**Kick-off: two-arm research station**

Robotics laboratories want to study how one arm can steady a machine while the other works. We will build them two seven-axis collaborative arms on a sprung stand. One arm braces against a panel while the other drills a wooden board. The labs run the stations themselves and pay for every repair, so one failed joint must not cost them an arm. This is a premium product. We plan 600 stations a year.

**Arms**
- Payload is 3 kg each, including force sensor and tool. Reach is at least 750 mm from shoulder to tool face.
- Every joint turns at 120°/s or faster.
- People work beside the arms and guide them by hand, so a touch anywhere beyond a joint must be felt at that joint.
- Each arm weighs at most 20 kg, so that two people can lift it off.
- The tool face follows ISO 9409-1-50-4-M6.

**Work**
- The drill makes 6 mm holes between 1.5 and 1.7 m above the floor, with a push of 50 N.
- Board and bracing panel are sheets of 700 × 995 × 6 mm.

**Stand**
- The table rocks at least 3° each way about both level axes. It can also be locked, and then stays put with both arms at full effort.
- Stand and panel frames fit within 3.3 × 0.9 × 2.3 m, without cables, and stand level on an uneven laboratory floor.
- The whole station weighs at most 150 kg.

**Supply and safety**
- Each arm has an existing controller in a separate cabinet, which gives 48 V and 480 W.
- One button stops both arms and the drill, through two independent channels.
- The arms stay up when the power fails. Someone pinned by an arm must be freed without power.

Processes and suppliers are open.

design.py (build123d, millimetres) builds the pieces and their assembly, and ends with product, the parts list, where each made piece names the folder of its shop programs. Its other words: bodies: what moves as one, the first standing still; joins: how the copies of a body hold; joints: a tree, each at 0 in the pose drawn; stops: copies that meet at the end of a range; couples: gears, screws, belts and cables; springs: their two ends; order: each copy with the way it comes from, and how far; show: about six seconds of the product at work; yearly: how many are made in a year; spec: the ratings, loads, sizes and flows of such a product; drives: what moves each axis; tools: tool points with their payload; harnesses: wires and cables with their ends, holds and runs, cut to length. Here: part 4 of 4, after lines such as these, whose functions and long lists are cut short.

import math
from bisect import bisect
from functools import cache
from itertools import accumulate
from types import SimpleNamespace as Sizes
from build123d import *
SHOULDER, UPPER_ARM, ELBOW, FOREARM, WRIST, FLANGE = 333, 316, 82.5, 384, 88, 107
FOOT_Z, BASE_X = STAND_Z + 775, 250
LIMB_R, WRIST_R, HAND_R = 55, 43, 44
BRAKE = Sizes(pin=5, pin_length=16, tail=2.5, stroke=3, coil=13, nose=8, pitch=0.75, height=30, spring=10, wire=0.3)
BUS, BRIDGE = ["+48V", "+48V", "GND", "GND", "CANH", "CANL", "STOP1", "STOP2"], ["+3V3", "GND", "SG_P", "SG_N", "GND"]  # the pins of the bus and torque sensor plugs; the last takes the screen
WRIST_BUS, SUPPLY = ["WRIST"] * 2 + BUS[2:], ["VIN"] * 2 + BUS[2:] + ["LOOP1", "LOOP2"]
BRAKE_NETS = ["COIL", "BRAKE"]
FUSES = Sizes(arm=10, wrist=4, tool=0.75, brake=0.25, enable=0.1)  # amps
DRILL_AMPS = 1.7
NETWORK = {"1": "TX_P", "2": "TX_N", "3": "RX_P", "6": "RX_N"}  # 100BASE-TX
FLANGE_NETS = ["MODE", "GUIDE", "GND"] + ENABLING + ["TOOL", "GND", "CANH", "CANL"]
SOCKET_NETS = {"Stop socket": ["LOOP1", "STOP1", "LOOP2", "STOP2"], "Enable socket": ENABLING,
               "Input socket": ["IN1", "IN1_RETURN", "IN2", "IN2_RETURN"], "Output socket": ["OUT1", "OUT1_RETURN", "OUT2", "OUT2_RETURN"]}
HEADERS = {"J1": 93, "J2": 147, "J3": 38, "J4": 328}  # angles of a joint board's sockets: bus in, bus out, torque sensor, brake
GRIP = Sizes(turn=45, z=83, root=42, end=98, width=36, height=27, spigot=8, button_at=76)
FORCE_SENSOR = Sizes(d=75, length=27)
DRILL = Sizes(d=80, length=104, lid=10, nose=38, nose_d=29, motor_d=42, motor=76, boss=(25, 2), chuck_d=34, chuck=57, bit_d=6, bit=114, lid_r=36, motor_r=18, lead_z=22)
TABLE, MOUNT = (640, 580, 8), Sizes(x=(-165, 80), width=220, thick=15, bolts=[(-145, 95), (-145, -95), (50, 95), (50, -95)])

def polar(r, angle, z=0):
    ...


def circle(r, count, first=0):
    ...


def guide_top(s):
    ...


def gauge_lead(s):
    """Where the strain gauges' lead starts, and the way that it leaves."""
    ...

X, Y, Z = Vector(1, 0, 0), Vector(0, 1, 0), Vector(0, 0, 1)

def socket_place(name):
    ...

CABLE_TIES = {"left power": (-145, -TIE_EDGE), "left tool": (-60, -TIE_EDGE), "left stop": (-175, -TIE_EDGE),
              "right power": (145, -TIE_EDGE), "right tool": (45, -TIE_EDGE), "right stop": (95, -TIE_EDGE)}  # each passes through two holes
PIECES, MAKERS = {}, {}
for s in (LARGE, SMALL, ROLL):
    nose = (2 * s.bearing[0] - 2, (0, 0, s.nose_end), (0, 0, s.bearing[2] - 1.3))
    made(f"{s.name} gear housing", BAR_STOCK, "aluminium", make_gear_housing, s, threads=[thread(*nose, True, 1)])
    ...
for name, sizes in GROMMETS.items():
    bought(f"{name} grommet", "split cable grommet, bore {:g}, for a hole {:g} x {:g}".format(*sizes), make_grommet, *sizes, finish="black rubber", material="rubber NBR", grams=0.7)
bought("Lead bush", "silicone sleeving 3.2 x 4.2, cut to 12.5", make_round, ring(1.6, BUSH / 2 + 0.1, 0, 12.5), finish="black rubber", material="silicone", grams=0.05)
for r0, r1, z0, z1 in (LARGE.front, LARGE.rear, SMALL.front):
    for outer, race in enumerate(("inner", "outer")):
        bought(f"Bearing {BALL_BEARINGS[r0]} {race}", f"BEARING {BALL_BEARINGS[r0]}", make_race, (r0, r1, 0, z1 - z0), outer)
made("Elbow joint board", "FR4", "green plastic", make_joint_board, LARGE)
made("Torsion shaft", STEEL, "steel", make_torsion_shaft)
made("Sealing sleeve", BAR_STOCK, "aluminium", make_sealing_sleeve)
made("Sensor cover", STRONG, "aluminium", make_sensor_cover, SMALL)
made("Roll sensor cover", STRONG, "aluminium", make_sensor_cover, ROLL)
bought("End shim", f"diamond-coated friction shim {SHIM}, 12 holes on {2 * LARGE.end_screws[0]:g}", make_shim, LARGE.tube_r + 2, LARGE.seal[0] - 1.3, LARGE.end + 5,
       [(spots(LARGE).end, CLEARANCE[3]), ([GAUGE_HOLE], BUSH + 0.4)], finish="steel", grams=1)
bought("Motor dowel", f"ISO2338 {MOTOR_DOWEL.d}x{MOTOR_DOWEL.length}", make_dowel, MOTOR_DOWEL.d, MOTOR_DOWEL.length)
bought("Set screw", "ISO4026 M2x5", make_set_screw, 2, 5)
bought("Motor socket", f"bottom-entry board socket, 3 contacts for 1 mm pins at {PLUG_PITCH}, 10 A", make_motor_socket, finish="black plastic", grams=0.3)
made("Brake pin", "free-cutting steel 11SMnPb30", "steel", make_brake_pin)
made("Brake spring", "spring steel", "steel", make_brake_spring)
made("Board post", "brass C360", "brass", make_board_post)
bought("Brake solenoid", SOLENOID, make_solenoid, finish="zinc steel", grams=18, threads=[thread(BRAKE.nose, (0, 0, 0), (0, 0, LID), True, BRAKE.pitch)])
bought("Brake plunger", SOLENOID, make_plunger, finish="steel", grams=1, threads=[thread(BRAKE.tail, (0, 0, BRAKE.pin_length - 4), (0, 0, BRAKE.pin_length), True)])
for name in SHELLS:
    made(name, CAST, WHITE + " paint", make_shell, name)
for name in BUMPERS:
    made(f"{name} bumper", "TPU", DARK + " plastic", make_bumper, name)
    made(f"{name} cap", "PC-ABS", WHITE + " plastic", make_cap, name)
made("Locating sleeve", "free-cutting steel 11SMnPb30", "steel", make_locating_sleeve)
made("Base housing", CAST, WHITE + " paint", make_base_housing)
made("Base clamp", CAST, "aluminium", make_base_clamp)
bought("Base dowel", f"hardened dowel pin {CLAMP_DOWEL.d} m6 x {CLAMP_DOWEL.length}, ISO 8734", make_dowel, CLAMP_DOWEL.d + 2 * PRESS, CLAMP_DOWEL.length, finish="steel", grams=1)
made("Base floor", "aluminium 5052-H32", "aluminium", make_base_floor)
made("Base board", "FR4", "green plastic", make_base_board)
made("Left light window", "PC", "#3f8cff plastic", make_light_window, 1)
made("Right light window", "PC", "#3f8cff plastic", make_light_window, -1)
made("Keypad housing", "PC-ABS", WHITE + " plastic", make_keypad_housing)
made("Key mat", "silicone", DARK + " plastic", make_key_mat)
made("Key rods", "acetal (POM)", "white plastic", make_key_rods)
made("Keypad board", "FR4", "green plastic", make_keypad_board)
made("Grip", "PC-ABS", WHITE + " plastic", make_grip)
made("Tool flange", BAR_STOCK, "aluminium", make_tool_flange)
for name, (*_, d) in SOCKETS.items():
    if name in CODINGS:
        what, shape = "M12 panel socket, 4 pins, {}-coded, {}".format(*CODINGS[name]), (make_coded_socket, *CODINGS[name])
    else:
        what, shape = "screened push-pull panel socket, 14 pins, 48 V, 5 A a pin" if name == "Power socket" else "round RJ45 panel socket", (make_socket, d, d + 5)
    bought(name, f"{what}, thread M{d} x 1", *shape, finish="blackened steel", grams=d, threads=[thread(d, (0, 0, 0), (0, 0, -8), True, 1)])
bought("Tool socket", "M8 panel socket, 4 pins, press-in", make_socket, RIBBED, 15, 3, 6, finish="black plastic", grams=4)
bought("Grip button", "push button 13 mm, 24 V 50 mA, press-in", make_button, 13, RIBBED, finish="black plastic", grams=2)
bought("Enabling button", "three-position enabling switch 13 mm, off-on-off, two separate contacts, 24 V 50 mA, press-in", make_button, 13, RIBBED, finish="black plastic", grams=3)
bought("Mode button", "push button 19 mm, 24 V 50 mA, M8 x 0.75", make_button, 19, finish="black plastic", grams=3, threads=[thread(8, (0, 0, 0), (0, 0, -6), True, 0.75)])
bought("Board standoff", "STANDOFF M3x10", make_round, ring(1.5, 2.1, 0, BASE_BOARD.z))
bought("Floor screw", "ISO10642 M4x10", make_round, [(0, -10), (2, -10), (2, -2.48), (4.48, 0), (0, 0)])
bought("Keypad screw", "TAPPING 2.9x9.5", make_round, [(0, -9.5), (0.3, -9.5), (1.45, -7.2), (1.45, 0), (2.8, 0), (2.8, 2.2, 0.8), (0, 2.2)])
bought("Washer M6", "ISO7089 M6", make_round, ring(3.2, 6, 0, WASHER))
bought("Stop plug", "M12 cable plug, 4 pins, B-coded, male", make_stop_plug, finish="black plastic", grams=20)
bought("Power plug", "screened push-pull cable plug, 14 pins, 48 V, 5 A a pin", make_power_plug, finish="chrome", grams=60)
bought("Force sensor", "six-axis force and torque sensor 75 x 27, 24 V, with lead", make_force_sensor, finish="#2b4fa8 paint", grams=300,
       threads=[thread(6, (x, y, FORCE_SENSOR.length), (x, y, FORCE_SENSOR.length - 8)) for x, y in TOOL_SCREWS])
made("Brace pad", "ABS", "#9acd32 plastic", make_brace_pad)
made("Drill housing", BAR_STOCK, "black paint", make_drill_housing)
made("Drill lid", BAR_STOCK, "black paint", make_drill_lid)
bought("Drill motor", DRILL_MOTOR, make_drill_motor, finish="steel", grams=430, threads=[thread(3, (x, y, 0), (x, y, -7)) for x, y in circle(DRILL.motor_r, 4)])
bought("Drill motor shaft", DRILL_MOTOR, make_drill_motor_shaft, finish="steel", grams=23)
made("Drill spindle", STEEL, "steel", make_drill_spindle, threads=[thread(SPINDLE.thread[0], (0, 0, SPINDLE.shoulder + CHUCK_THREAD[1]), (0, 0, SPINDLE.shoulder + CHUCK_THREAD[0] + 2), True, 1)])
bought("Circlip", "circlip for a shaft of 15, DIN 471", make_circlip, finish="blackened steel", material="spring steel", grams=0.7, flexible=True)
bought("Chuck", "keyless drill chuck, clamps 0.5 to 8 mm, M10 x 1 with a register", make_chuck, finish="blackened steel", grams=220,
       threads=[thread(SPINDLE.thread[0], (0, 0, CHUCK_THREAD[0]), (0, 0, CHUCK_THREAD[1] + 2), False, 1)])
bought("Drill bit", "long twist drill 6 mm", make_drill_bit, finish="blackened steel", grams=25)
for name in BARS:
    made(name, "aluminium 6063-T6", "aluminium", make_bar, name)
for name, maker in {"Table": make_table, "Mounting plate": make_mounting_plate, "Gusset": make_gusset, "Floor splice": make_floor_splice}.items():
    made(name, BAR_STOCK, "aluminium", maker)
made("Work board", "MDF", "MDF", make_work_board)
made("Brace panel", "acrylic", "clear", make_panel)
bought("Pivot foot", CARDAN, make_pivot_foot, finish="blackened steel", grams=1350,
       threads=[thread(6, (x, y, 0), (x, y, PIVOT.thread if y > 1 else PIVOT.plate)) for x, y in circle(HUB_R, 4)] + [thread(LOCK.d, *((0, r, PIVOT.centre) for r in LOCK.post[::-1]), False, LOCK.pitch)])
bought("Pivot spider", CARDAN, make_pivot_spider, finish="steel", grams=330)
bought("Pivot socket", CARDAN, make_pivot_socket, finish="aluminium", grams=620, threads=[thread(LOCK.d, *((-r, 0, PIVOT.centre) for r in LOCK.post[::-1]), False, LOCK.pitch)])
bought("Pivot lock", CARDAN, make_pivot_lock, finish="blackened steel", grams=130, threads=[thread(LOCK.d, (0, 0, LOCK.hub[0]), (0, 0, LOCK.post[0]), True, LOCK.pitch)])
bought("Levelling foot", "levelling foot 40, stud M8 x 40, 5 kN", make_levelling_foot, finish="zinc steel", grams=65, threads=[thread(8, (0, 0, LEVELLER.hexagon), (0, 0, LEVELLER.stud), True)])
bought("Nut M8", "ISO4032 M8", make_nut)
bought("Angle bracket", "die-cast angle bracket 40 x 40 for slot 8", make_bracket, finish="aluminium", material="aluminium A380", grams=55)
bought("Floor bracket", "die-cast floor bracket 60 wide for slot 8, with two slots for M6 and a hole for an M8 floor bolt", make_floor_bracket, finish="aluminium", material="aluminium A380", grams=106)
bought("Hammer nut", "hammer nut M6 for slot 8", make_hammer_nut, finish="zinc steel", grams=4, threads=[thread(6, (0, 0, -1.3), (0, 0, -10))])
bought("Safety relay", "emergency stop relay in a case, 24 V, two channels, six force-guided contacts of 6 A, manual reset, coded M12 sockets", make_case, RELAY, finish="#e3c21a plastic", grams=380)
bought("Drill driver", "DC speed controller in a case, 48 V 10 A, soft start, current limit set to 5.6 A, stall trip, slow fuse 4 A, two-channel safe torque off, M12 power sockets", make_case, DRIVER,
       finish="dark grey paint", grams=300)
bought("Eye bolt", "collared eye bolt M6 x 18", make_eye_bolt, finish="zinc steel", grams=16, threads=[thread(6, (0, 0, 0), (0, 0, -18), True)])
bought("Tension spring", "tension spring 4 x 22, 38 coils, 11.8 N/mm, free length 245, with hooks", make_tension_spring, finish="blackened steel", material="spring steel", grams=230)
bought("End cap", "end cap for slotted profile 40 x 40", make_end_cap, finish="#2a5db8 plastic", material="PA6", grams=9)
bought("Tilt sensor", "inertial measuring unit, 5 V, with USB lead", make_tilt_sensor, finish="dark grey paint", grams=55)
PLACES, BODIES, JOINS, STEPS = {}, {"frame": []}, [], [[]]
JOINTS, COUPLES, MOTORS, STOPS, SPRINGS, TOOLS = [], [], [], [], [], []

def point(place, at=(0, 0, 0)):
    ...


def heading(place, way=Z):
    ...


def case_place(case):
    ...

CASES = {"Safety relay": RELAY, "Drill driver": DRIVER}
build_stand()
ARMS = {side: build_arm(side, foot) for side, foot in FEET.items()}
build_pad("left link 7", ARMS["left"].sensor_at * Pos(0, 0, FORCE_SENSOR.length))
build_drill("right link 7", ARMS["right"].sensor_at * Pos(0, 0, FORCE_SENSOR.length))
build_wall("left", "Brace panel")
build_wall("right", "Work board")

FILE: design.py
# ================================================================ wiring
# +48V: from each arm's controller (a cabinet of its own, left out), which shares out 10 A without end and 12.5 A (600 W) for seconds, and takes up the braking current.
#   At full speed a large axis draws 5 A at its rating and 8.8 A at its peak, a small one 1.1 and 2.6 A. Each pole has two pins and two wires all the way: from the slow 10 A fuse on the
#   base board to A4 (AWG20, 5 A a pin), and from the 4 A fuse on A4's board to the keypad (AWG24, 2 A a pin). They twist between two grommets in the sensor tube of each drive.
# +12V (gate drivers, lights, 0.6 A) and +3V3 (controller, strain gauges, 0.15 A) are made on each board, and +5V (position sensors and the +3V3 regulator, 0.6 A) on each joint board.
# Each joint board has the three-phase bridge for its motor (M1), both position sensors, the brake's switch (J4, fused at 0.25 A) and the input for the torque sensor that turns with it (J3).
#   That is the sensor of the axis before, so J3 of A1 stays empty. The keypad board reads the torque sensor of A7 (J3) and the three buttons, and feeds the tool socket, fused at 0.75 A.
#   The motor's switching current comes from ceramic capacitors at each half bridge and polymer ones under the board. Each shunt is read about a bias, so in both directions.
#   Each torque bridge has a screened lead, filters of 1.4 kHz before and 1.6 kHz behind its amplifier, and a zero trim of 2.2 mV/V each way from the controller's DAC.
# Stop: one hand-held button, which lies outside like the controllers, drops the safety relay. Two of its contacts lie in the drill driver's safe torque off inputs, and two in the stop lines
#   of each arm (24 V, limited to 50 mA: LOOP from the controller, STOP back to it and on to every board). If either line falls, each joint brakes with its motor, in 0.35 s at most; after 0.5 s
#   a timer on each line takes the current from the solenoid, the pin springs out, and the motor lets the star down onto it; after 1 s the timer takes the current from the gates too. If the supply fails at speed, the star slips on its friction ring.
# Enabling: the grip's switch (keypad board) and the Enable socket (base board) have two channels each. A channel has its own two wires, test pulses, processor and regulator, and a transistor
#   that pulls its own stop line down unless that processor holds it off. In hand guiding it lets go when its contact opens, the other channel's pulses appear, or the two disagree.
# Data: CAN FD at 5 Mbit/s, with a quartz clock on each board and 120 ohm at both ends, in the controller and on the keypad board. One command and seven replies take 0.65 of each millisecond.
#   It has a twisted pair of 120 ohm to itself all the way. In the power cable that pair and the network socket's two Ethernet pairs are screened one by one, and the screens end on the plugs' shells.
#   The base's enabling and 24 V inputs have optocouplers, its outputs solid-state relays.
# Drill: 48 V from a supply of its own in the cabinet, through the driver on the front rail: 1.7 A at its rating, limited to 5.6 A, tripped after 2 s of stall, behind a slow 4 A fuse.
#   Its plugs are M12 power (16 A a pin), and its cores of 0.5 mm2 bear 6.7 A without end.
# Force sensors (24 V, 0.2 A) and tilt sensor (USB) have outside cables to the cabinet, which also gives the safety relay its 24 V, 0.2 A.
HARNESSES = []
SIGNAL_COLOURS = ["yellow", "green", "white", "blue", "brown", "grey", "orange", "violet"]


def harness(name, after, ends, runs, holds=None, **conductors):
    HARNESSES.append({"name": name, **({"after": after} if after else {}), "ends": ends, "holds": holds or {}, "runs": runs, **conductors})


def plug(board, ref, after=None):
    return {"board": board, "ref": ref, "fitted_in_place": True, "keyed": "marked, and reaches only its own socket", **({"after": after} if after else {})}


def terminal(on, by, place, at, way, row=X, **more):
    return {"on": on, "by": by, "at": point(place, at), "out": heading(place, way), "row": heading(place, row), **more}


def taped(on, place, at, way, **more):
    return {"by": "tape", "on": on, "at": point(place, at), "along": heading(place, way), **more}


def led(place, *points):
    return [point(place, at) if isinstance(at, tuple) else at for at in points]


def can_pair(a, b, first, other):
    """first and other: the pin of CANH at each end."""
    return {"kind": "2x0.08 twisted pair robot cable, 120 ohm, without a jacket", "d": 1.5, "from": a, "to": b,
            "cores": [[net, str(first + k), str(other + k), colour, 0.05] for k, (net, colour) in enumerate((("CANH", "yellow"), ("CANL", "green")))]}


def bus(a, b, heavy, nets=BUS):
    """The wires of the supply and the stop lines, and the data pair."""
    size, amps = ("AWG20", FUSES.arm / 2) if heavy else ("AWG24", FUSES.wrist / 2)
    kinds = [(f"{size} {colour} silicone", amps) for colour in ("red", "red", "black", "black")] + [(f"AWG28 {colour} silicone", 0.05) for colour in SIGNAL_COLOURS]
    data = BUS.index("CANH") + 1
    return {"wires": [[net, f"{a}.{pin}", f"{b}.{pin}", *kind] for pin, (net, kind) in enumerate(zip(nets, kinds), 1) if not net.startswith("CAN")], "cables": [can_pair(a, b, data, data)]}


def bridge_lead(board):
    return {"kind": "4x0.03 screened robot cable, twisted pairs", "d": 1.6, "from": board, "to": "gauges",
            "cores": [[net, str(pin), str(pin), colour, 0.01] for pin, (net, colour) in enumerate(zip(BRIDGE, ("red", "black", "green", "white", "screen")), 1)]}


def signal_wires(a, b, nets, first=1):
    colours = [{"GND": "black", "+3V3": "red", "COIL": "red"}.get(net, SIGNAL_COLOURS[(first + k) % 8]) for k, net in enumerate(nets)]
    return [[net, f"{a}.{first + k}", f"{b}.{k + 1}", f"AWG30 {colour} silicone", 0.75 if net == "TOOL" else 0.05] for k, (net, colour) in enumerate(zip(nets, colours))]


def grommets(drive):
    return {"top": {"by": drive.grommets[0], "at": point(drive.at, (0, 0, guide_top(drive.s) - 1.5)), "along": heading(drive.at), "after": drive.grommets[0]},
            "foot": {"by": drive.grommets[1], "at": point(drive.out, (0, 0, drive.s.end - 3.5)), "along": heading(drive.at), "after": drive.grommets[1]}}


def twist_length(s):
    return round(guide_top(s) - s.end + 4)


def gauge_end(drive):
    return terminal(drive.gauges, "lead", drive.out, *gauge_lead(drive.s), polar(1, 105) if drive.s.long else X)


# The ways through links 1 to 6, each in its shells' frame: free lengths and points, for the bus and for the torque sensor's lead.
BUS_WAYS = {1: (140, (0, 14, -104), (-12, 74, -90), "wall", 125, (-10, 116, -8), (0, 108, 28)), 2: (85, (-2, 94, -8), "wall", 112, (-10, 78, -82), (-3, 40, -88)),
            3: (160, (4, 8, -40), (24, 40, -38), (44, 72, -30), (56, 90, -22), (68, 99, -24)), 4: (135, (74, 82, -4), (50, 70, -26), (22, 42, -38)),
            5: (162, (0, 20, -195), (4, 64, -143), "wall", 98, (2, 77, -50)), 6: (120, (12, 0, 43), (40, 6, 37), (62, 22, 24), (80, 28, 26))}
GAUGE_WAYS = {1: (145, (-14, 10, -114), (-30, 68, -88), "wall", 100, (-32, 98, 4)), 2: (92, (-16, 80, -8), "wall", 130, (-14, 70, -90), (20, 30, -98)),
              3: (195, (13, 0, -46), (36, 44, -48), (56, 74, -38), (90, 90, -18)), 4: (160, (94, 76, 3), (70, 72, -26), (36, 36, -46)),
              5: (182, (0, -14, -218), (12, 30, -185), (16, 64, -143), "wall", 108, (20, 74, -40)), 6: (112, (8, -19, 39), (38, -8, 37), (52, 14, 28), (62, 27, 20))}
WALL_PADS = {1: ((-18.8, 106.1, -60), (-37.6, 93.8, -57.8), (0, 0.44, 0.9)), 2: ((-15.2, 110, -54), (-35.9, 99, -51), (0, -0.38, -0.92)),
             5: ((8, 78.8, -104), (19, 79, -104), (0, 0, 1))}
SOCKET_LEADS = {"Power socket": 78, "Stop socket": 100, "Enable socket": 75, "Input socket": 100, "Output socket": 75}

POWER_PINS = circle(5, len(SUPPLY)) + circle(1.8, len(NETWORK))  # the Ethernet pairs take the inner four


def wire_base(arm):
    def socket(name, pins=()):
        place = arm.at[0] * socket_place(name)
        return terminal(arm.sockets[name], "solder", place, (0, 0, -8), -Z, **({"pins": {str(pin): point(place, (*POWER_PINS[pin - 1], -8)) for pin in pins}} if pins else {"pitch": 2.2}))

    for (name, length), ref in zip(SOCKET_LEADS.items(), ("J1", "J3", "J4", "J5", "J6")):
        ends = {"board": plug(arm.board, ref), "socket": socket(name, () if name in SOCKET_NETS else range(1, len(SUPPLY) + 1))}
        conductors = {"wires": signal_wires("board", "socket", SOCKET_NETS[name])} if name in SOCKET_NETS else bus("board", "socket", True, SUPPLY)
        harness(f"{arm.side} {name.lower()}", arm.sockets[name], ends, [["board", length, "socket"]], **conductors)
    inner = range(len(SUPPLY) + 1, len(POWER_PINS) + 1)
    harness(arm.side + " network", arm.sockets["Network socket"], {"network": socket("Network socket"), "power": socket("Power socket", inner)},
            [{"via": ["network", 150, *led(arm.at[0], (-98, 0, 52)), "power"], "cover": "twisted"}],
            wires=[[net, f"network.{pin}", f"power.{other}", f"AWG28 {colour} silicone", 0.02] for (pin, net), other, colour in zip(NETWORK.items(), inner, ("white", "orange", "grey", "green"))])
    harness(arm.side + " base bus", f"@{arm.side} first drive", {"out": plug(arm.board, "J2"), "in": plug(arm.drives[0].board, "J1")},
            [["out", 130, *led(arm.at[0], (-70, -4, 46), (-24, -22, 32)), "in"]], **bus("out", "in", True))


def wire_link(arm, k):
    """From the board of one drive through its tube to the board of the next."""
    drive, onward, place, s = arm.drives[k - 1], arm.drives[k], arm.at[k], arm.drives[k - 1].s
    loop = led(drive.at, 52 if s.long else 50, polar(15, HEADERS["J2"], guide_top(s) + (17 if s.long else 12)))
    pads = [{"wall": taped(arm.shells[k][0], place, WALL_PADS[k][n], WALL_PADS[k][2], after=arm.opened[k])} if k in WALL_PADS else {} for n in (0, 1)]
    harness(drive.name + " bus", drive.guide, {"out": plug(drive.board, "J2"), "in": plug(onward.board, "J1", arm.opened[k])},
            [["out", *loop, "top", twist_length(s), "foot"], {"via": ["foot", *led(place, *BUS_WAYS[k]), "in"], "cover": "twisted"}],
            grommets(drive) | pads[0], **bus("out", "in", onward.s.long, [a if a == b else f"{a}>{b}" for a, b in zip(WRIST_BUS if k == 4 else BUS, BUS)]))
    harness(drive.name + " torque", arm.opened[k], {"gauges": gauge_end(drive), "board": plug(onward.board, "J3")},
            [["gauges", *led(place, *GAUGE_WAYS[k]), "board"]], pads[1], cables=[bridge_lead("board")])


def wire_brake(drive):
    s = drive.s
    ends = {"board": plug(drive.board, "J4"), "coil": terminal(drive.solenoid, "lead", drive.at, (s.pin_r, -BRAKE.coil / 2, s.lid + BRAKE.height - 1.5), -Y)}
    harness(drive.name + " brake", drive.guide, ends, [["coil", 20, "board"]], wires=signal_wires("board", "coil", BRAKE_NETS))


def wire_hand(arm):
    drive, place = arm.drives[6], arm.at[7]
    harness(arm.side + " keypad bus", "@" + drive.name, {"out": plug(drive.board, "J2"), "in": plug(arm.keypad, "J1")},
            [["out", 74, *led(arm.at[6], (116, 27, 2), (110, 33, -18), (104, 38, -6)), "in"]], **bus("out", "in", False))
    buttons = {name: terminal(button, "solder", at, (0, 0, -6), -Z, fitted_in_place=True) for name, button, at in zip(("mode", "guide", "enable"), arm.buttons, arm.button_at)}
    ends = {"board": plug(arm.keypad, "J2"), "bridge": plug(arm.keypad, "J3"), "gauges": gauge_end(drive), **buttons,
            "tool": terminal(arm.tool_socket, "solder", place, (GRIP.end - 6, 0, GRIP.z), -X, Y, pitch=1.5, fitted_in_place=True)}
    holds = {**grommets(drive), "fork": {"at": point(place, (0, 0, GRIP.z + 0.5)), "along": heading(place)}, "grip": {"at": point(place, (58, 0, GRIP.z)), "along": heading(place, X)}}
    wires = [wire for name, first, count in (("mode", 1, 1), ("guide", 2, 1), ("enable", 4, 4), ("tool", 8, 2))
             for wire in signal_wires("board", name, FLANGE_NETS[first - 1:first - 1 + count], first)]
    wires += [["GND", a, b, "AWG30 black silicone", 0.05] for a, b in (("board.3", "mode.2"), ("mode.2", "guide.2"))]
    runs = [["board", 76, *led(arm.at[6], (70, 38, -12), (82, 34, -22), (90, 36, -8)), "top", twist_length(drive.s), "foot", 6, "fork"],
            ["bridge", 44, "top"],
            ["fork", 70, *led(place, (12, 0, 92), (36, 0, GRIP.z)), "grip", 42, "tool"],
            ["fork", 36, "gauges"], ["fork", 42, "mode"], ["grip", 28, "guide"], ["grip", 28, "enable"]]
    harness(arm.side + " flange", drive.guide, ends, runs, holds, wires=wires, cables=[bridge_lead("bridge"), can_pair("board", "tool", FLANGE_NETS.index("CANH") + 1, 3)])


def to_cabinet(x, y, d):
    return {"by": "open", "at": [x, y, d / 2 + 0.5], "out": [0, -math.copysign(1, y), 0]}


def table_tie(name, d):
    return {"table": {"tie": "Table-1", "at": [*CABLE_TIES[name], FOOT_Z - MOUNT.thick + d / 2 + 0.2], "along": [0, 1, 0]}}


def base_plug(arm, name, kind):
    return terminal(arm.sockets[name + " socket"], kind, arm.at[0] * socket_place(name + " socket"), (0, 0, 42), Z, drawn=arm.plugs[name], keyed="its coding fits no other socket")


def case_plug(piece, name, kind="M12 4"):
    r = CASES[piece]
    at, way = ((r.sockets[name], r.height / 2 + 3, r.depth - 15), Y) if name in r.sockets else ((r.inlets[name], 0, r.depth + 3), Z)
    return terminal(piece + "-1", kind, case_place(r), at, way, keyed="coded inserts")


def relay_plug(name):
    return case_plug("Safety relay", name)


def power_cores():
    """Four supply cores, four for the stop lines, and the pairs for CAN and Ethernet."""
    colours = ["red 0.5 mm2"] * 2 + ["black 0.5 mm2"] * 2 + SIGNAL_COLOURS[:6] + ["white-orange", "orange", "white-violet", "violet"]
    return [[net, str(pin), str(pin), colour, FUSES.arm / 2 if pin < 5 else 0.05] for pin, (net, colour) in enumerate(zip(SUPPLY + list(NETWORK.values()), colours), 1)]


def cores(nets, amps):
    """The cores of an M12 cable."""
    return [[net, str(pin), str(pin), colour, amps] for pin, (net, colour) in enumerate(zip(nets, ("brown", "white", "blue", "black")), 1)]


def wire_outside(arm, tools):
    """The power cable, the stop lines' cable, and the tools' cables."""
    out, top = math.copysign(1, arm.at[0].position.X), FOOT_Z - MOUNT.thick
    ends = {"arm": base_plug(arm, "Power", "push-pull 14"), "cabinet": to_cabinet(out * 620, -760, 11)}
    way = [[-130, 170, top + 70], [-64, 100, top + 30], [-62, -110, top + 8]] if out < 0 else []
    harness(arm.side + " power", None, ends, [["arm", 640 if way else 200, *way, "table", 1200, [out * 215, -370, 620], [out * 440, -450, 200], "cabinet"]],
            table_tie(arm.side + " power", 11), cables=[{"kind": "14x0.25 screened robot cable, hybrid, with three screened twisted pairs", "d": 11, "from": "arm", "to": "cabinet", "cores": power_cores()}])
    ends = {"arm": base_plug(arm, "Stop", "M12 4"), "relay": relay_plug(arm.side + " stop")}
    way = [225, "table", 790, [-165, -380, 560], [-40, -390, 270]] if out < 0 else [720, [150, 190, top + 70], [62, 110, top + 25], [66, -110, top + 6], "table", 775, [130, -370, 600], [170, -385, 300]]
    harness(arm.side + " stop", None, ends, [["arm", *way, "relay"]],
            table_tie(arm.side + " stop", 5), cables=[{"kind": "4x0.25 robot cable", "d": 5, "from": "arm", "to": "relay", "cores": cores(SOCKET_NETS["Stop socket"], 0.05)}])
    ends = {**tools, "cabinet": to_cabinet(out * 300, -700, 7), **({"driver": case_plug("Drill driver", "motor", "M12 power 4")} if "drill" in tools else {})}
    lift = 1.5 * (len(tools) - 1)
    holds = {"neck": taped(arm.shells[5][1], arm.at[5], (-35.5 - lift, 74.7, -110), Z), "barrel": taped(arm.shells[4][0], arm.at[4], (ELBOW - 2, 76, LIMB_R + 0.3 + lift), X),
             **table_tie(arm.side + " tool", 4.6 + 2 * lift)}
    holds["foot"] = taped(arm.base, arm.at[0], (-108.2 - lift, 0, 77.6 + 1.5 * lift), (0.85, 0, 0.53))
    hang = {"left": [800, [-170, 160, top + 440], [-200, 110, top + 220], "foot", 340, [-70, -20, top + 70], [-60, -150, top + 20]],
            "right": [860, [70, -120, top + 460], [220, -130, top + 260], "foot", 350, [65, -20, top + 70], [45, -150, top + 20]]}[arm.side]
    over_wrist = led(arm.at[5], (60, 110, 40), (-30, 130, -10), "neck")
    runs = [["sensor", 420 if "drill" in tools else 390, *over_wrist]]
    if "drill" in tools:
        holds["wall"] = {"by": "Drill grommet-1", "at": point(PLACES["Drill grommet"][0], (0, 0, -3.5)), "along": heading(PLACES["Drill grommet"][0]), "after": "Drill grommet-1"}
        runs += [["drill", 14.5, "wall", 450, *over_wrist], ["table", 900, [120, -390, 560], [430, -400, 280], "driver"]]
    runs.append(["neck", 470, *led(arm.at[5], (-66, 50, -210)), *led(arm.at[4], (-50, 55, -60), (5, 76, 30)), "barrel", *hang, "table", 1080, [out * 170, -440, 400], "cabinet"])
    cables = [{"kind": "4x0.14 robot cable", "d": 4.5, "from": "sensor", "to": "cabinet", "amps": 0.2}]
    cables += [{"kind": "2x0.5 robot cable", "d": 4.5, "from": "drill", "to": "driver", "cores": cores(["DRILL_P", "DRILL_N"], DRILL_AMPS)}] * ("drill" in tools)
    harness(arm.side + " tool", "Drill housing-1" if "drill" in tools else None, ends, runs, holds, cables=cables)


for arm in ARMS.values():
    wire_base(arm)
    for k in range(1, 7):
        wire_link(arm, k)
    for drive in arm.drives:
        wire_brake(drive)
    wire_hand(arm)
    tools = {"sensor": terminal(arm.sensor, "lead", arm.sensor_at, (0, FORCE_SENSOR.d / 2 + 8, 9), Y)}
    if arm.side == "right":
        tools["drill"] = terminal("Drill motor-1", "solder", arm.sensor_at, (0, DRILL.motor_d / 2, FORCE_SENSOR.length + DRILL.lead_z), Y, fitted_in_place=True)
    wire_outside(arm, tools)
for name, x, length, nets, amps in (("button", 60, 303, ["S11", "S12", "S21", "S22"], 0.05), ("supply", 200, 298, ["+24V", "RESET", "0V", "READY"], 0.2)):
    harness("relay " + name, None, {"relay": relay_plug(name), name: to_cabinet(x, -720, 6)}, [["relay", length, name]],
            cables=[{"kind": "4x0.5 robot cable", "d": 6, "from": "relay", "to": name, "cores": cores(nets, amps)}])
harness("drill stop", None, {"relay": relay_plug("drill"), "driver": case_plug("Drill driver", "stop")}, [["relay", 380, [320, -365, 230], "driver"]],
        cables=[{"kind": "4x0.25 robot cable", "d": 5, "from": "relay", "to": "driver", "cores": cores(["STO1_FEED", "STO1", "STO2_FEED", "STO2"], 0.05)}])
harness("drill supply", None, {"driver": case_plug("Drill driver", "supply", "M12 power 4"), "cabinet": to_cabinet(460, -720, 6)}, [["driver", 298, "cabinet"]],
        cables=[{"kind": "4x0.5 robot cable", "d": 6, "from": "driver", "to": "cabinet", "cores": cores(["FEED_P", "SPEED", "FEED_N", "SPEED_RETURN"], DRILL_AMPS)}])
harness("tilt sensor", None, {"sensor": terminal("Tilt sensor-1", "lead", PLACES["Tilt sensor"][0], (0, 17, 16), Y), "cabinet": to_cabinet(0, 700, 4)},
        [["sensor", 1280, [30, 290, FOOT_Z - 10], [60, 420, 400], "cabinet"]], cables=[{"kind": "USB cable", "d": 4, "from": "sensor", "to": "cabinet", "amps": 0.1}])


# ================================================================ at work
LEFT_WAY = {"braced": (0,) * 7, "clear": (-7.55, -12.34, 4.79, -10.71, -2.65, -3.77, 4.91),
            "clear again": (-14.1, -10.17, 15.28, -0.67, -76.17, -10.98, 143.96), "braced again": (-19.55, 1.25, 19.75, 8.97, -79.19, -8.96, 146.37)}
RIGHT_WAY = {"at hole": (0,) * 7, "through": (-0.02, 1.55, 0.09, 0.88, -0.02, 0.67, 0), "clear": (0, -10.5, -0.6, -4.95, 0, -5.6, 0),
             "clear again": (14.94, -22.96, -25.95, -28.91, -12.23, 8.15, 170), "at next hole": (20.59, -10.83, -28.96, -23.46, -11.57, 15.77, 170),
             "through again": (21.55, -9.14, -29.54, -22.51, -11.44, 16.67, 170)}
CYCLE = [("braced", "through", 720, 0.5), ("braced", "at hole", 1080, 0.3), ("clear", "clear", 1080, 0.4), ("clear again", "clear again", 1080, 1.4), ("braced again", "at next hole", 1440, 0.5),
         ("braced again", "through again", 2160, 0.5), ("braced again", "at next hole", 2520, 0.3), ("clear again", "clear again", 2520, 0.4), ("clear", "clear", 2520, 1.4), ("braced", "at hole", 2520, 0.4)]
SHOW = [{"move": {f"{side} A{k}": angle for side, pose in (("left", LEFT_WAY[left]), ("right", RIGHT_WAY[right])) for k, angle in enumerate(pose, 1)} | {"drill": turned_by}, "seconds": seconds}
        for left, right, turned_by, seconds in CYCLE]


def copies(piece):
    maker, sizes = MAKERS[piece]
    shape = maker(*sizes)
    return [place * shape for place in PLACES[piece]]


if __name__ == "__main__":
    assembly = Compound(children=[
        *copies("Rail"),  # Rail
        *copies("Tie"),  # Tie
        *copies("Screw M8x55"),  # Screw M8x55
        *copies("Hammer nut"),  # Hammer nut
        *copies("Angle bracket"),  # Angle bracket
        *copies("Screw M6x18"),  # Screw M6x18
        *copies("Levelling foot"),  # Levelling foot
        *copies("Nut M8"),  # Nut M8
        *copies("Floor tie"),  # Floor tie
        *copies("Floor beam"),  # Floor beam
        *copies("Floor splice"),  # Floor splice
        *copies("Pivot foot"),  # Pivot foot
        *copies("Pivot spider"),  # Pivot spider
        *copies("Pivot socket"),  # Pivot socket
        *copies("Pivot lock"),  # Pivot lock
        *copies("Eye bolt"),  # Eye bolt
        *copies("Screw M6x35"),  # Screw M6x35
        *copies("Long beam"),  # Long beam
        *copies("Short beam"),  # Short beam
        *copies("Column"),  # Column
        *copies("End cap"),  # End cap
        *copies("Screw M6x55"),  # Screw M6x55
        *copies("Table"),  # Table
        *copies("Tension spring"),  # Tension spring
        *copies("Safety relay"),  # Safety relay
        *copies("Drill driver"),  # Drill driver
        *copies("Floor bracket"),  # Floor bracket
        *copies("Tilt sensor"),  # Tilt sensor
        *copies("Screw M4x10"),  # Screw M4x10
        *copies("Mounting plate"),  # Mounting plate
        *copies("Screw M8x20"),  # Screw M8x20
        *copies("Large gear housing"),  # Large gear housing
        *copies("Large circular spline"),  # Large circular spline
        *copies("Screw M3x16"),  # Screw M3x16
        *copies("Large seal"),  # Large seal
        *copies("Large flange ring"),  # Large flange ring
        *copies("Large main bearing inner"),  # Large main bearing inner
        *copies("Large main bearing outer"),  # Large main bearing outer
        *copies("Large threaded ring"),  # Large threaded ring
        *copies("Torsion shaft"),  # Torsion shaft
        *copies("Large strain gauges"),  # Large strain gauges
        *copies("Sealing sleeve"),  # Sealing sleeve
        *copies("Large cup shim"),  # Large cup shim
        *copies("Large flexspline"),  # Large flexspline
        *copies("Large backing ring"),  # Large backing ring
        *copies("Screw M3x10"),  # Screw M3x10
        *copies("End shim"),  # End shim
        *copies("Large output housing"),  # Large output housing
        *copies("Screw M2.5x20"),  # Screw M2.5x20
        *copies("Large motor housing"),  # Large motor housing
        *copies("Bearing 6805 inner"),  # Bearing 6805 inner
        *copies("Bearing 6805 outer"),  # Bearing 6805 outer
        *copies("Motor dowel"),  # Motor dowel
        *copies("Large stator"),  # Large stator
        *copies("Large motor shaft"),  # Large motor shaft
        *copies("Large rotor"),  # Large rotor
        *copies("Large inner seal"),  # Large inner seal
        *copies("Large friction ring"),  # Large friction ring
        *copies("Large star sleeve"),  # Large star sleeve
        *copies("Large brake star"),  # Large brake star
        *copies("Bearing 6804 inner"),  # Bearing 6804 inner
        *copies("Bearing 6804 outer"),  # Bearing 6804 outer
        *copies("Large tolerance ring"),  # Large tolerance ring
        *copies("Large wave generator"),  # Large wave generator
        *copies("Screw M2.5x8"),  # Screw M2.5x8
        *copies("Large wave washer"),  # Large wave washer
        *copies("Large motor cover"),  # Large motor cover
        *copies("Large motor carrier"),  # Large motor carrier
        *copies("Large magnet ring"),  # Large magnet ring
        *copies("Brake solenoid"),  # Brake solenoid
        *copies("Brake plunger"),  # Brake plunger
        *copies("Brake spring"),  # Brake spring
        *copies("Brake pin"),  # Brake pin
        *copies("Board post"),  # Board post
        *copies("Large joint board"),  # Large joint board
        *copies("Motor socket"),  # Motor socket
        *copies("Large tube flange"),  # Large tube flange
        *copies("Large sensor tube"),  # Large sensor tube
        *copies("Lead bush"),  # Lead bush
        *copies("Screw M3x12"),  # Screw M3x12
        *copies("Large output carrier"),  # Large output carrier
        *copies("Set screw"),  # Set screw
        *copies("Large guide"),  # Large guide
        *copies("Screw M2.5x16"),  # Screw M2.5x16
        *copies("Large grommet"),  # Large grommet
        *copies("Elbow joint board"),  # Elbow joint board
        *copies("Elbow grommet"),  # Elbow grommet
        *copies("Roll gear housing"),  # Roll gear housing
        *copies("Small circular spline"),  # Small circular spline
        *copies("Screw M2.5x12"),  # Screw M2.5x12
        *copies("Small seal"),  # Small seal
        *copies("Roll flange ring"),  # Roll flange ring
        *copies("Roll main bearing inner"),  # Roll main bearing inner
        *copies("Roll main bearing outer"),  # Roll main bearing outer
        *copies("Roll threaded ring"),  # Roll threaded ring
        *copies("Roll output housing"),  # Roll output housing
        *copies("Roll sensor cover"),  # Roll sensor cover
        *copies("Small strain gauges"),  # Small strain gauges
        *copies("Small cup shim"),  # Small cup shim
        *copies("Small flexspline"),  # Small flexspline
        *copies("Small backing ring"),  # Small backing ring
        *copies("Screw M2.5x25"),  # Screw M2.5x25
        *copies("Small motor housing"),  # Small motor housing
        *copies("Bearing 6802 inner"),  # Bearing 6802 inner
        *copies("Bearing 6802 outer"),  # Bearing 6802 outer
        *copies("Small stator"),  # Small stator
        *copies("Small motor shaft"),  # Small motor shaft
        *copies("Small rotor"),  # Small rotor
        *copies("Small inner seal"),  # Small inner seal
        *copies("Small friction ring"),  # Small friction ring
        *copies("Small star sleeve"),  # Small star sleeve
        *copies("Small brake star"),  # Small brake star
        *copies("Small tolerance ring"),  # Small tolerance ring
        *copies("Small wave generator"),  # Small wave generator
        *copies("Small wave washer"),  # Small wave washer
        *copies("Small motor cover"),  # Small motor cover
        *copies("Small motor carrier"),  # Small motor carrier
        *copies("Small magnet ring"),  # Small magnet ring
        *copies("Small joint board"),  # Small joint board
        *copies("Small tube flange"),  # Small tube flange
        *copies("Small sensor tube"),  # Small sensor tube
        *copies("Screw M2.5x6"),  # Screw M2.5x6
        *copies("Small output carrier"),  # Small output carrier
        *copies("Small guide"),  # Small guide
        *copies("Small grommet"),  # Small grommet
        *copies("Small gear housing"),  # Small gear housing
        *copies("Small flange ring"),  # Small flange ring
        *copies("Small main bearing inner"),  # Small main bearing inner
        *copies("Small main bearing outer"),  # Small main bearing outer
        *copies("Small threaded ring"),  # Small threaded ring
        *copies("Small output housing"),  # Small output housing
        *copies("Sensor cover"),  # Sensor cover
        *copies("Flange grommet"),  # Flange grommet
        *copies("Base housing"),  # Base housing
        *copies("Left light window"),  # Left light window
        *copies("Right light window"),  # Right light window
        *copies("Base dowel"),  # Base dowel
        *copies("Power socket"),  # Power socket
        *copies("Network socket"),  # Network socket
        *copies("Stop socket"),  # Stop socket
        *copies("Enable socket"),  # Enable socket
        *copies("Input socket"),  # Input socket
        *copies("Output socket"),  # Output socket
        *copies("Base clamp"),  # Base clamp
        *copies("Screw M4x12"),  # Screw M4x12
        *copies("Base floor"),  # Base floor
        *copies("Board standoff"),  # Board standoff
        *copies("Base board"),  # Base board
        *copies("Screw M3x6"),  # Screw M3x6
        *copies("Floor screw"),  # Floor screw
        *copies("Shoulder shell"),  # Shoulder shell
        *copies("Locating sleeve"),  # Locating sleeve
        *copies("Shoulder mate"),  # Shoulder mate
        *copies("Screw M4x16"),  # Screw M4x16
        *copies("Elbow front"),  # Elbow front
        *copies("Elbow shell"),  # Elbow shell
        *copies("Elbow back"),  # Elbow back
        *copies("Elbow bumper"),  # Elbow bumper
        *copies("Elbow cap"),  # Elbow cap
        *copies("Forearm shell"),  # Forearm shell
        *copies("Forearm mate"),  # Forearm mate
        *copies("Forearm bumper"),  # Forearm bumper
        *copies("Forearm cap"),  # Forearm cap
        *copies("Wrist shell"),  # Wrist shell
        *copies("Wrist back"),  # Wrist back
        *copies("Keypad housing"),  # Keypad housing
        *copies("Key mat"),  # Key mat
        *copies("Key rods"),  # Key rods
        *copies("Keypad board"),  # Keypad board
        *copies("Keypad screw"),  # Keypad screw
        *copies("Wrist front"),  # Wrist front
        *copies("Wrist bumper"),  # Wrist bumper
        *copies("Wrist cap"),  # Wrist cap
        *copies("Flange shell"),  # Flange shell
        *copies("Flange mate"),  # Flange mate
        *copies("Grip"),  # Grip
        *copies("Mode button"),  # Mode button
        *copies("Grip button"),  # Grip button
        *copies("Enabling button"),  # Enabling button
        *copies("Tool socket"),  # Tool socket
        *copies("Tool flange"),  # Tool flange
        *copies("Screw M8x25"),  # Screw M8x25
        *copies("Force sensor"),  # Force sensor
        *copies("Screw M6x16"),  # Screw M6x16
        *copies("Power plug"),  # Power plug
        *copies("Stop plug"),  # Stop plug
        *copies("Brace pad"),  # Brace pad
        *copies("Washer M6"),  # Washer M6
        *copies("Screw M6x12"),  # Screw M6x12
        *copies("Drill housing"),  # Drill housing
        *copies("Drill lid"),  # Drill lid
        *copies("Drill motor"),  # Drill motor
        *copies("Drill motor shaft"),  # Drill motor shaft
        *copies("Drill spindle"),  # Drill spindle
        *copies("Circlip"),  # Circlip
        *copies("Drill grommet"),  # Drill grommet
        *copies("Chuck"),  # Chuck
        *copies("Drill bit"),  # Drill bit
        *copies("Post"),  # Post
        *copies("Brace"),  # Brace
        *copies("Gusset"),  # Gusset
        *copies("Brace panel"),  # Brace panel
        *copies("Work board"),  # Work board
    ])

product = {
    "name": "Two seven-axis collaborative arms on a sprung stand",
    "yearly": 600,
    "pieces": PIECES,
    "bodies": BODIES,
    "joins": JOINS,
    "joints": JOINTS,
    "couples": COUPLES,
    "stops": STOPS,
    "springs": SPRINGS,
    "drives": MOTORS,
    "tools": TOOLS,
    "harnesses": HARNESSES,
    "order": STEPS[0],
    "show": SHOW,
    "spec": {"grams": 126000, "volts": 48, "watts": 480, "mates": [[tool["on"], "PCD 50"] for tool in TOOLS]},  # 18 kg an arm; stand, frames and tools are an estimate
}
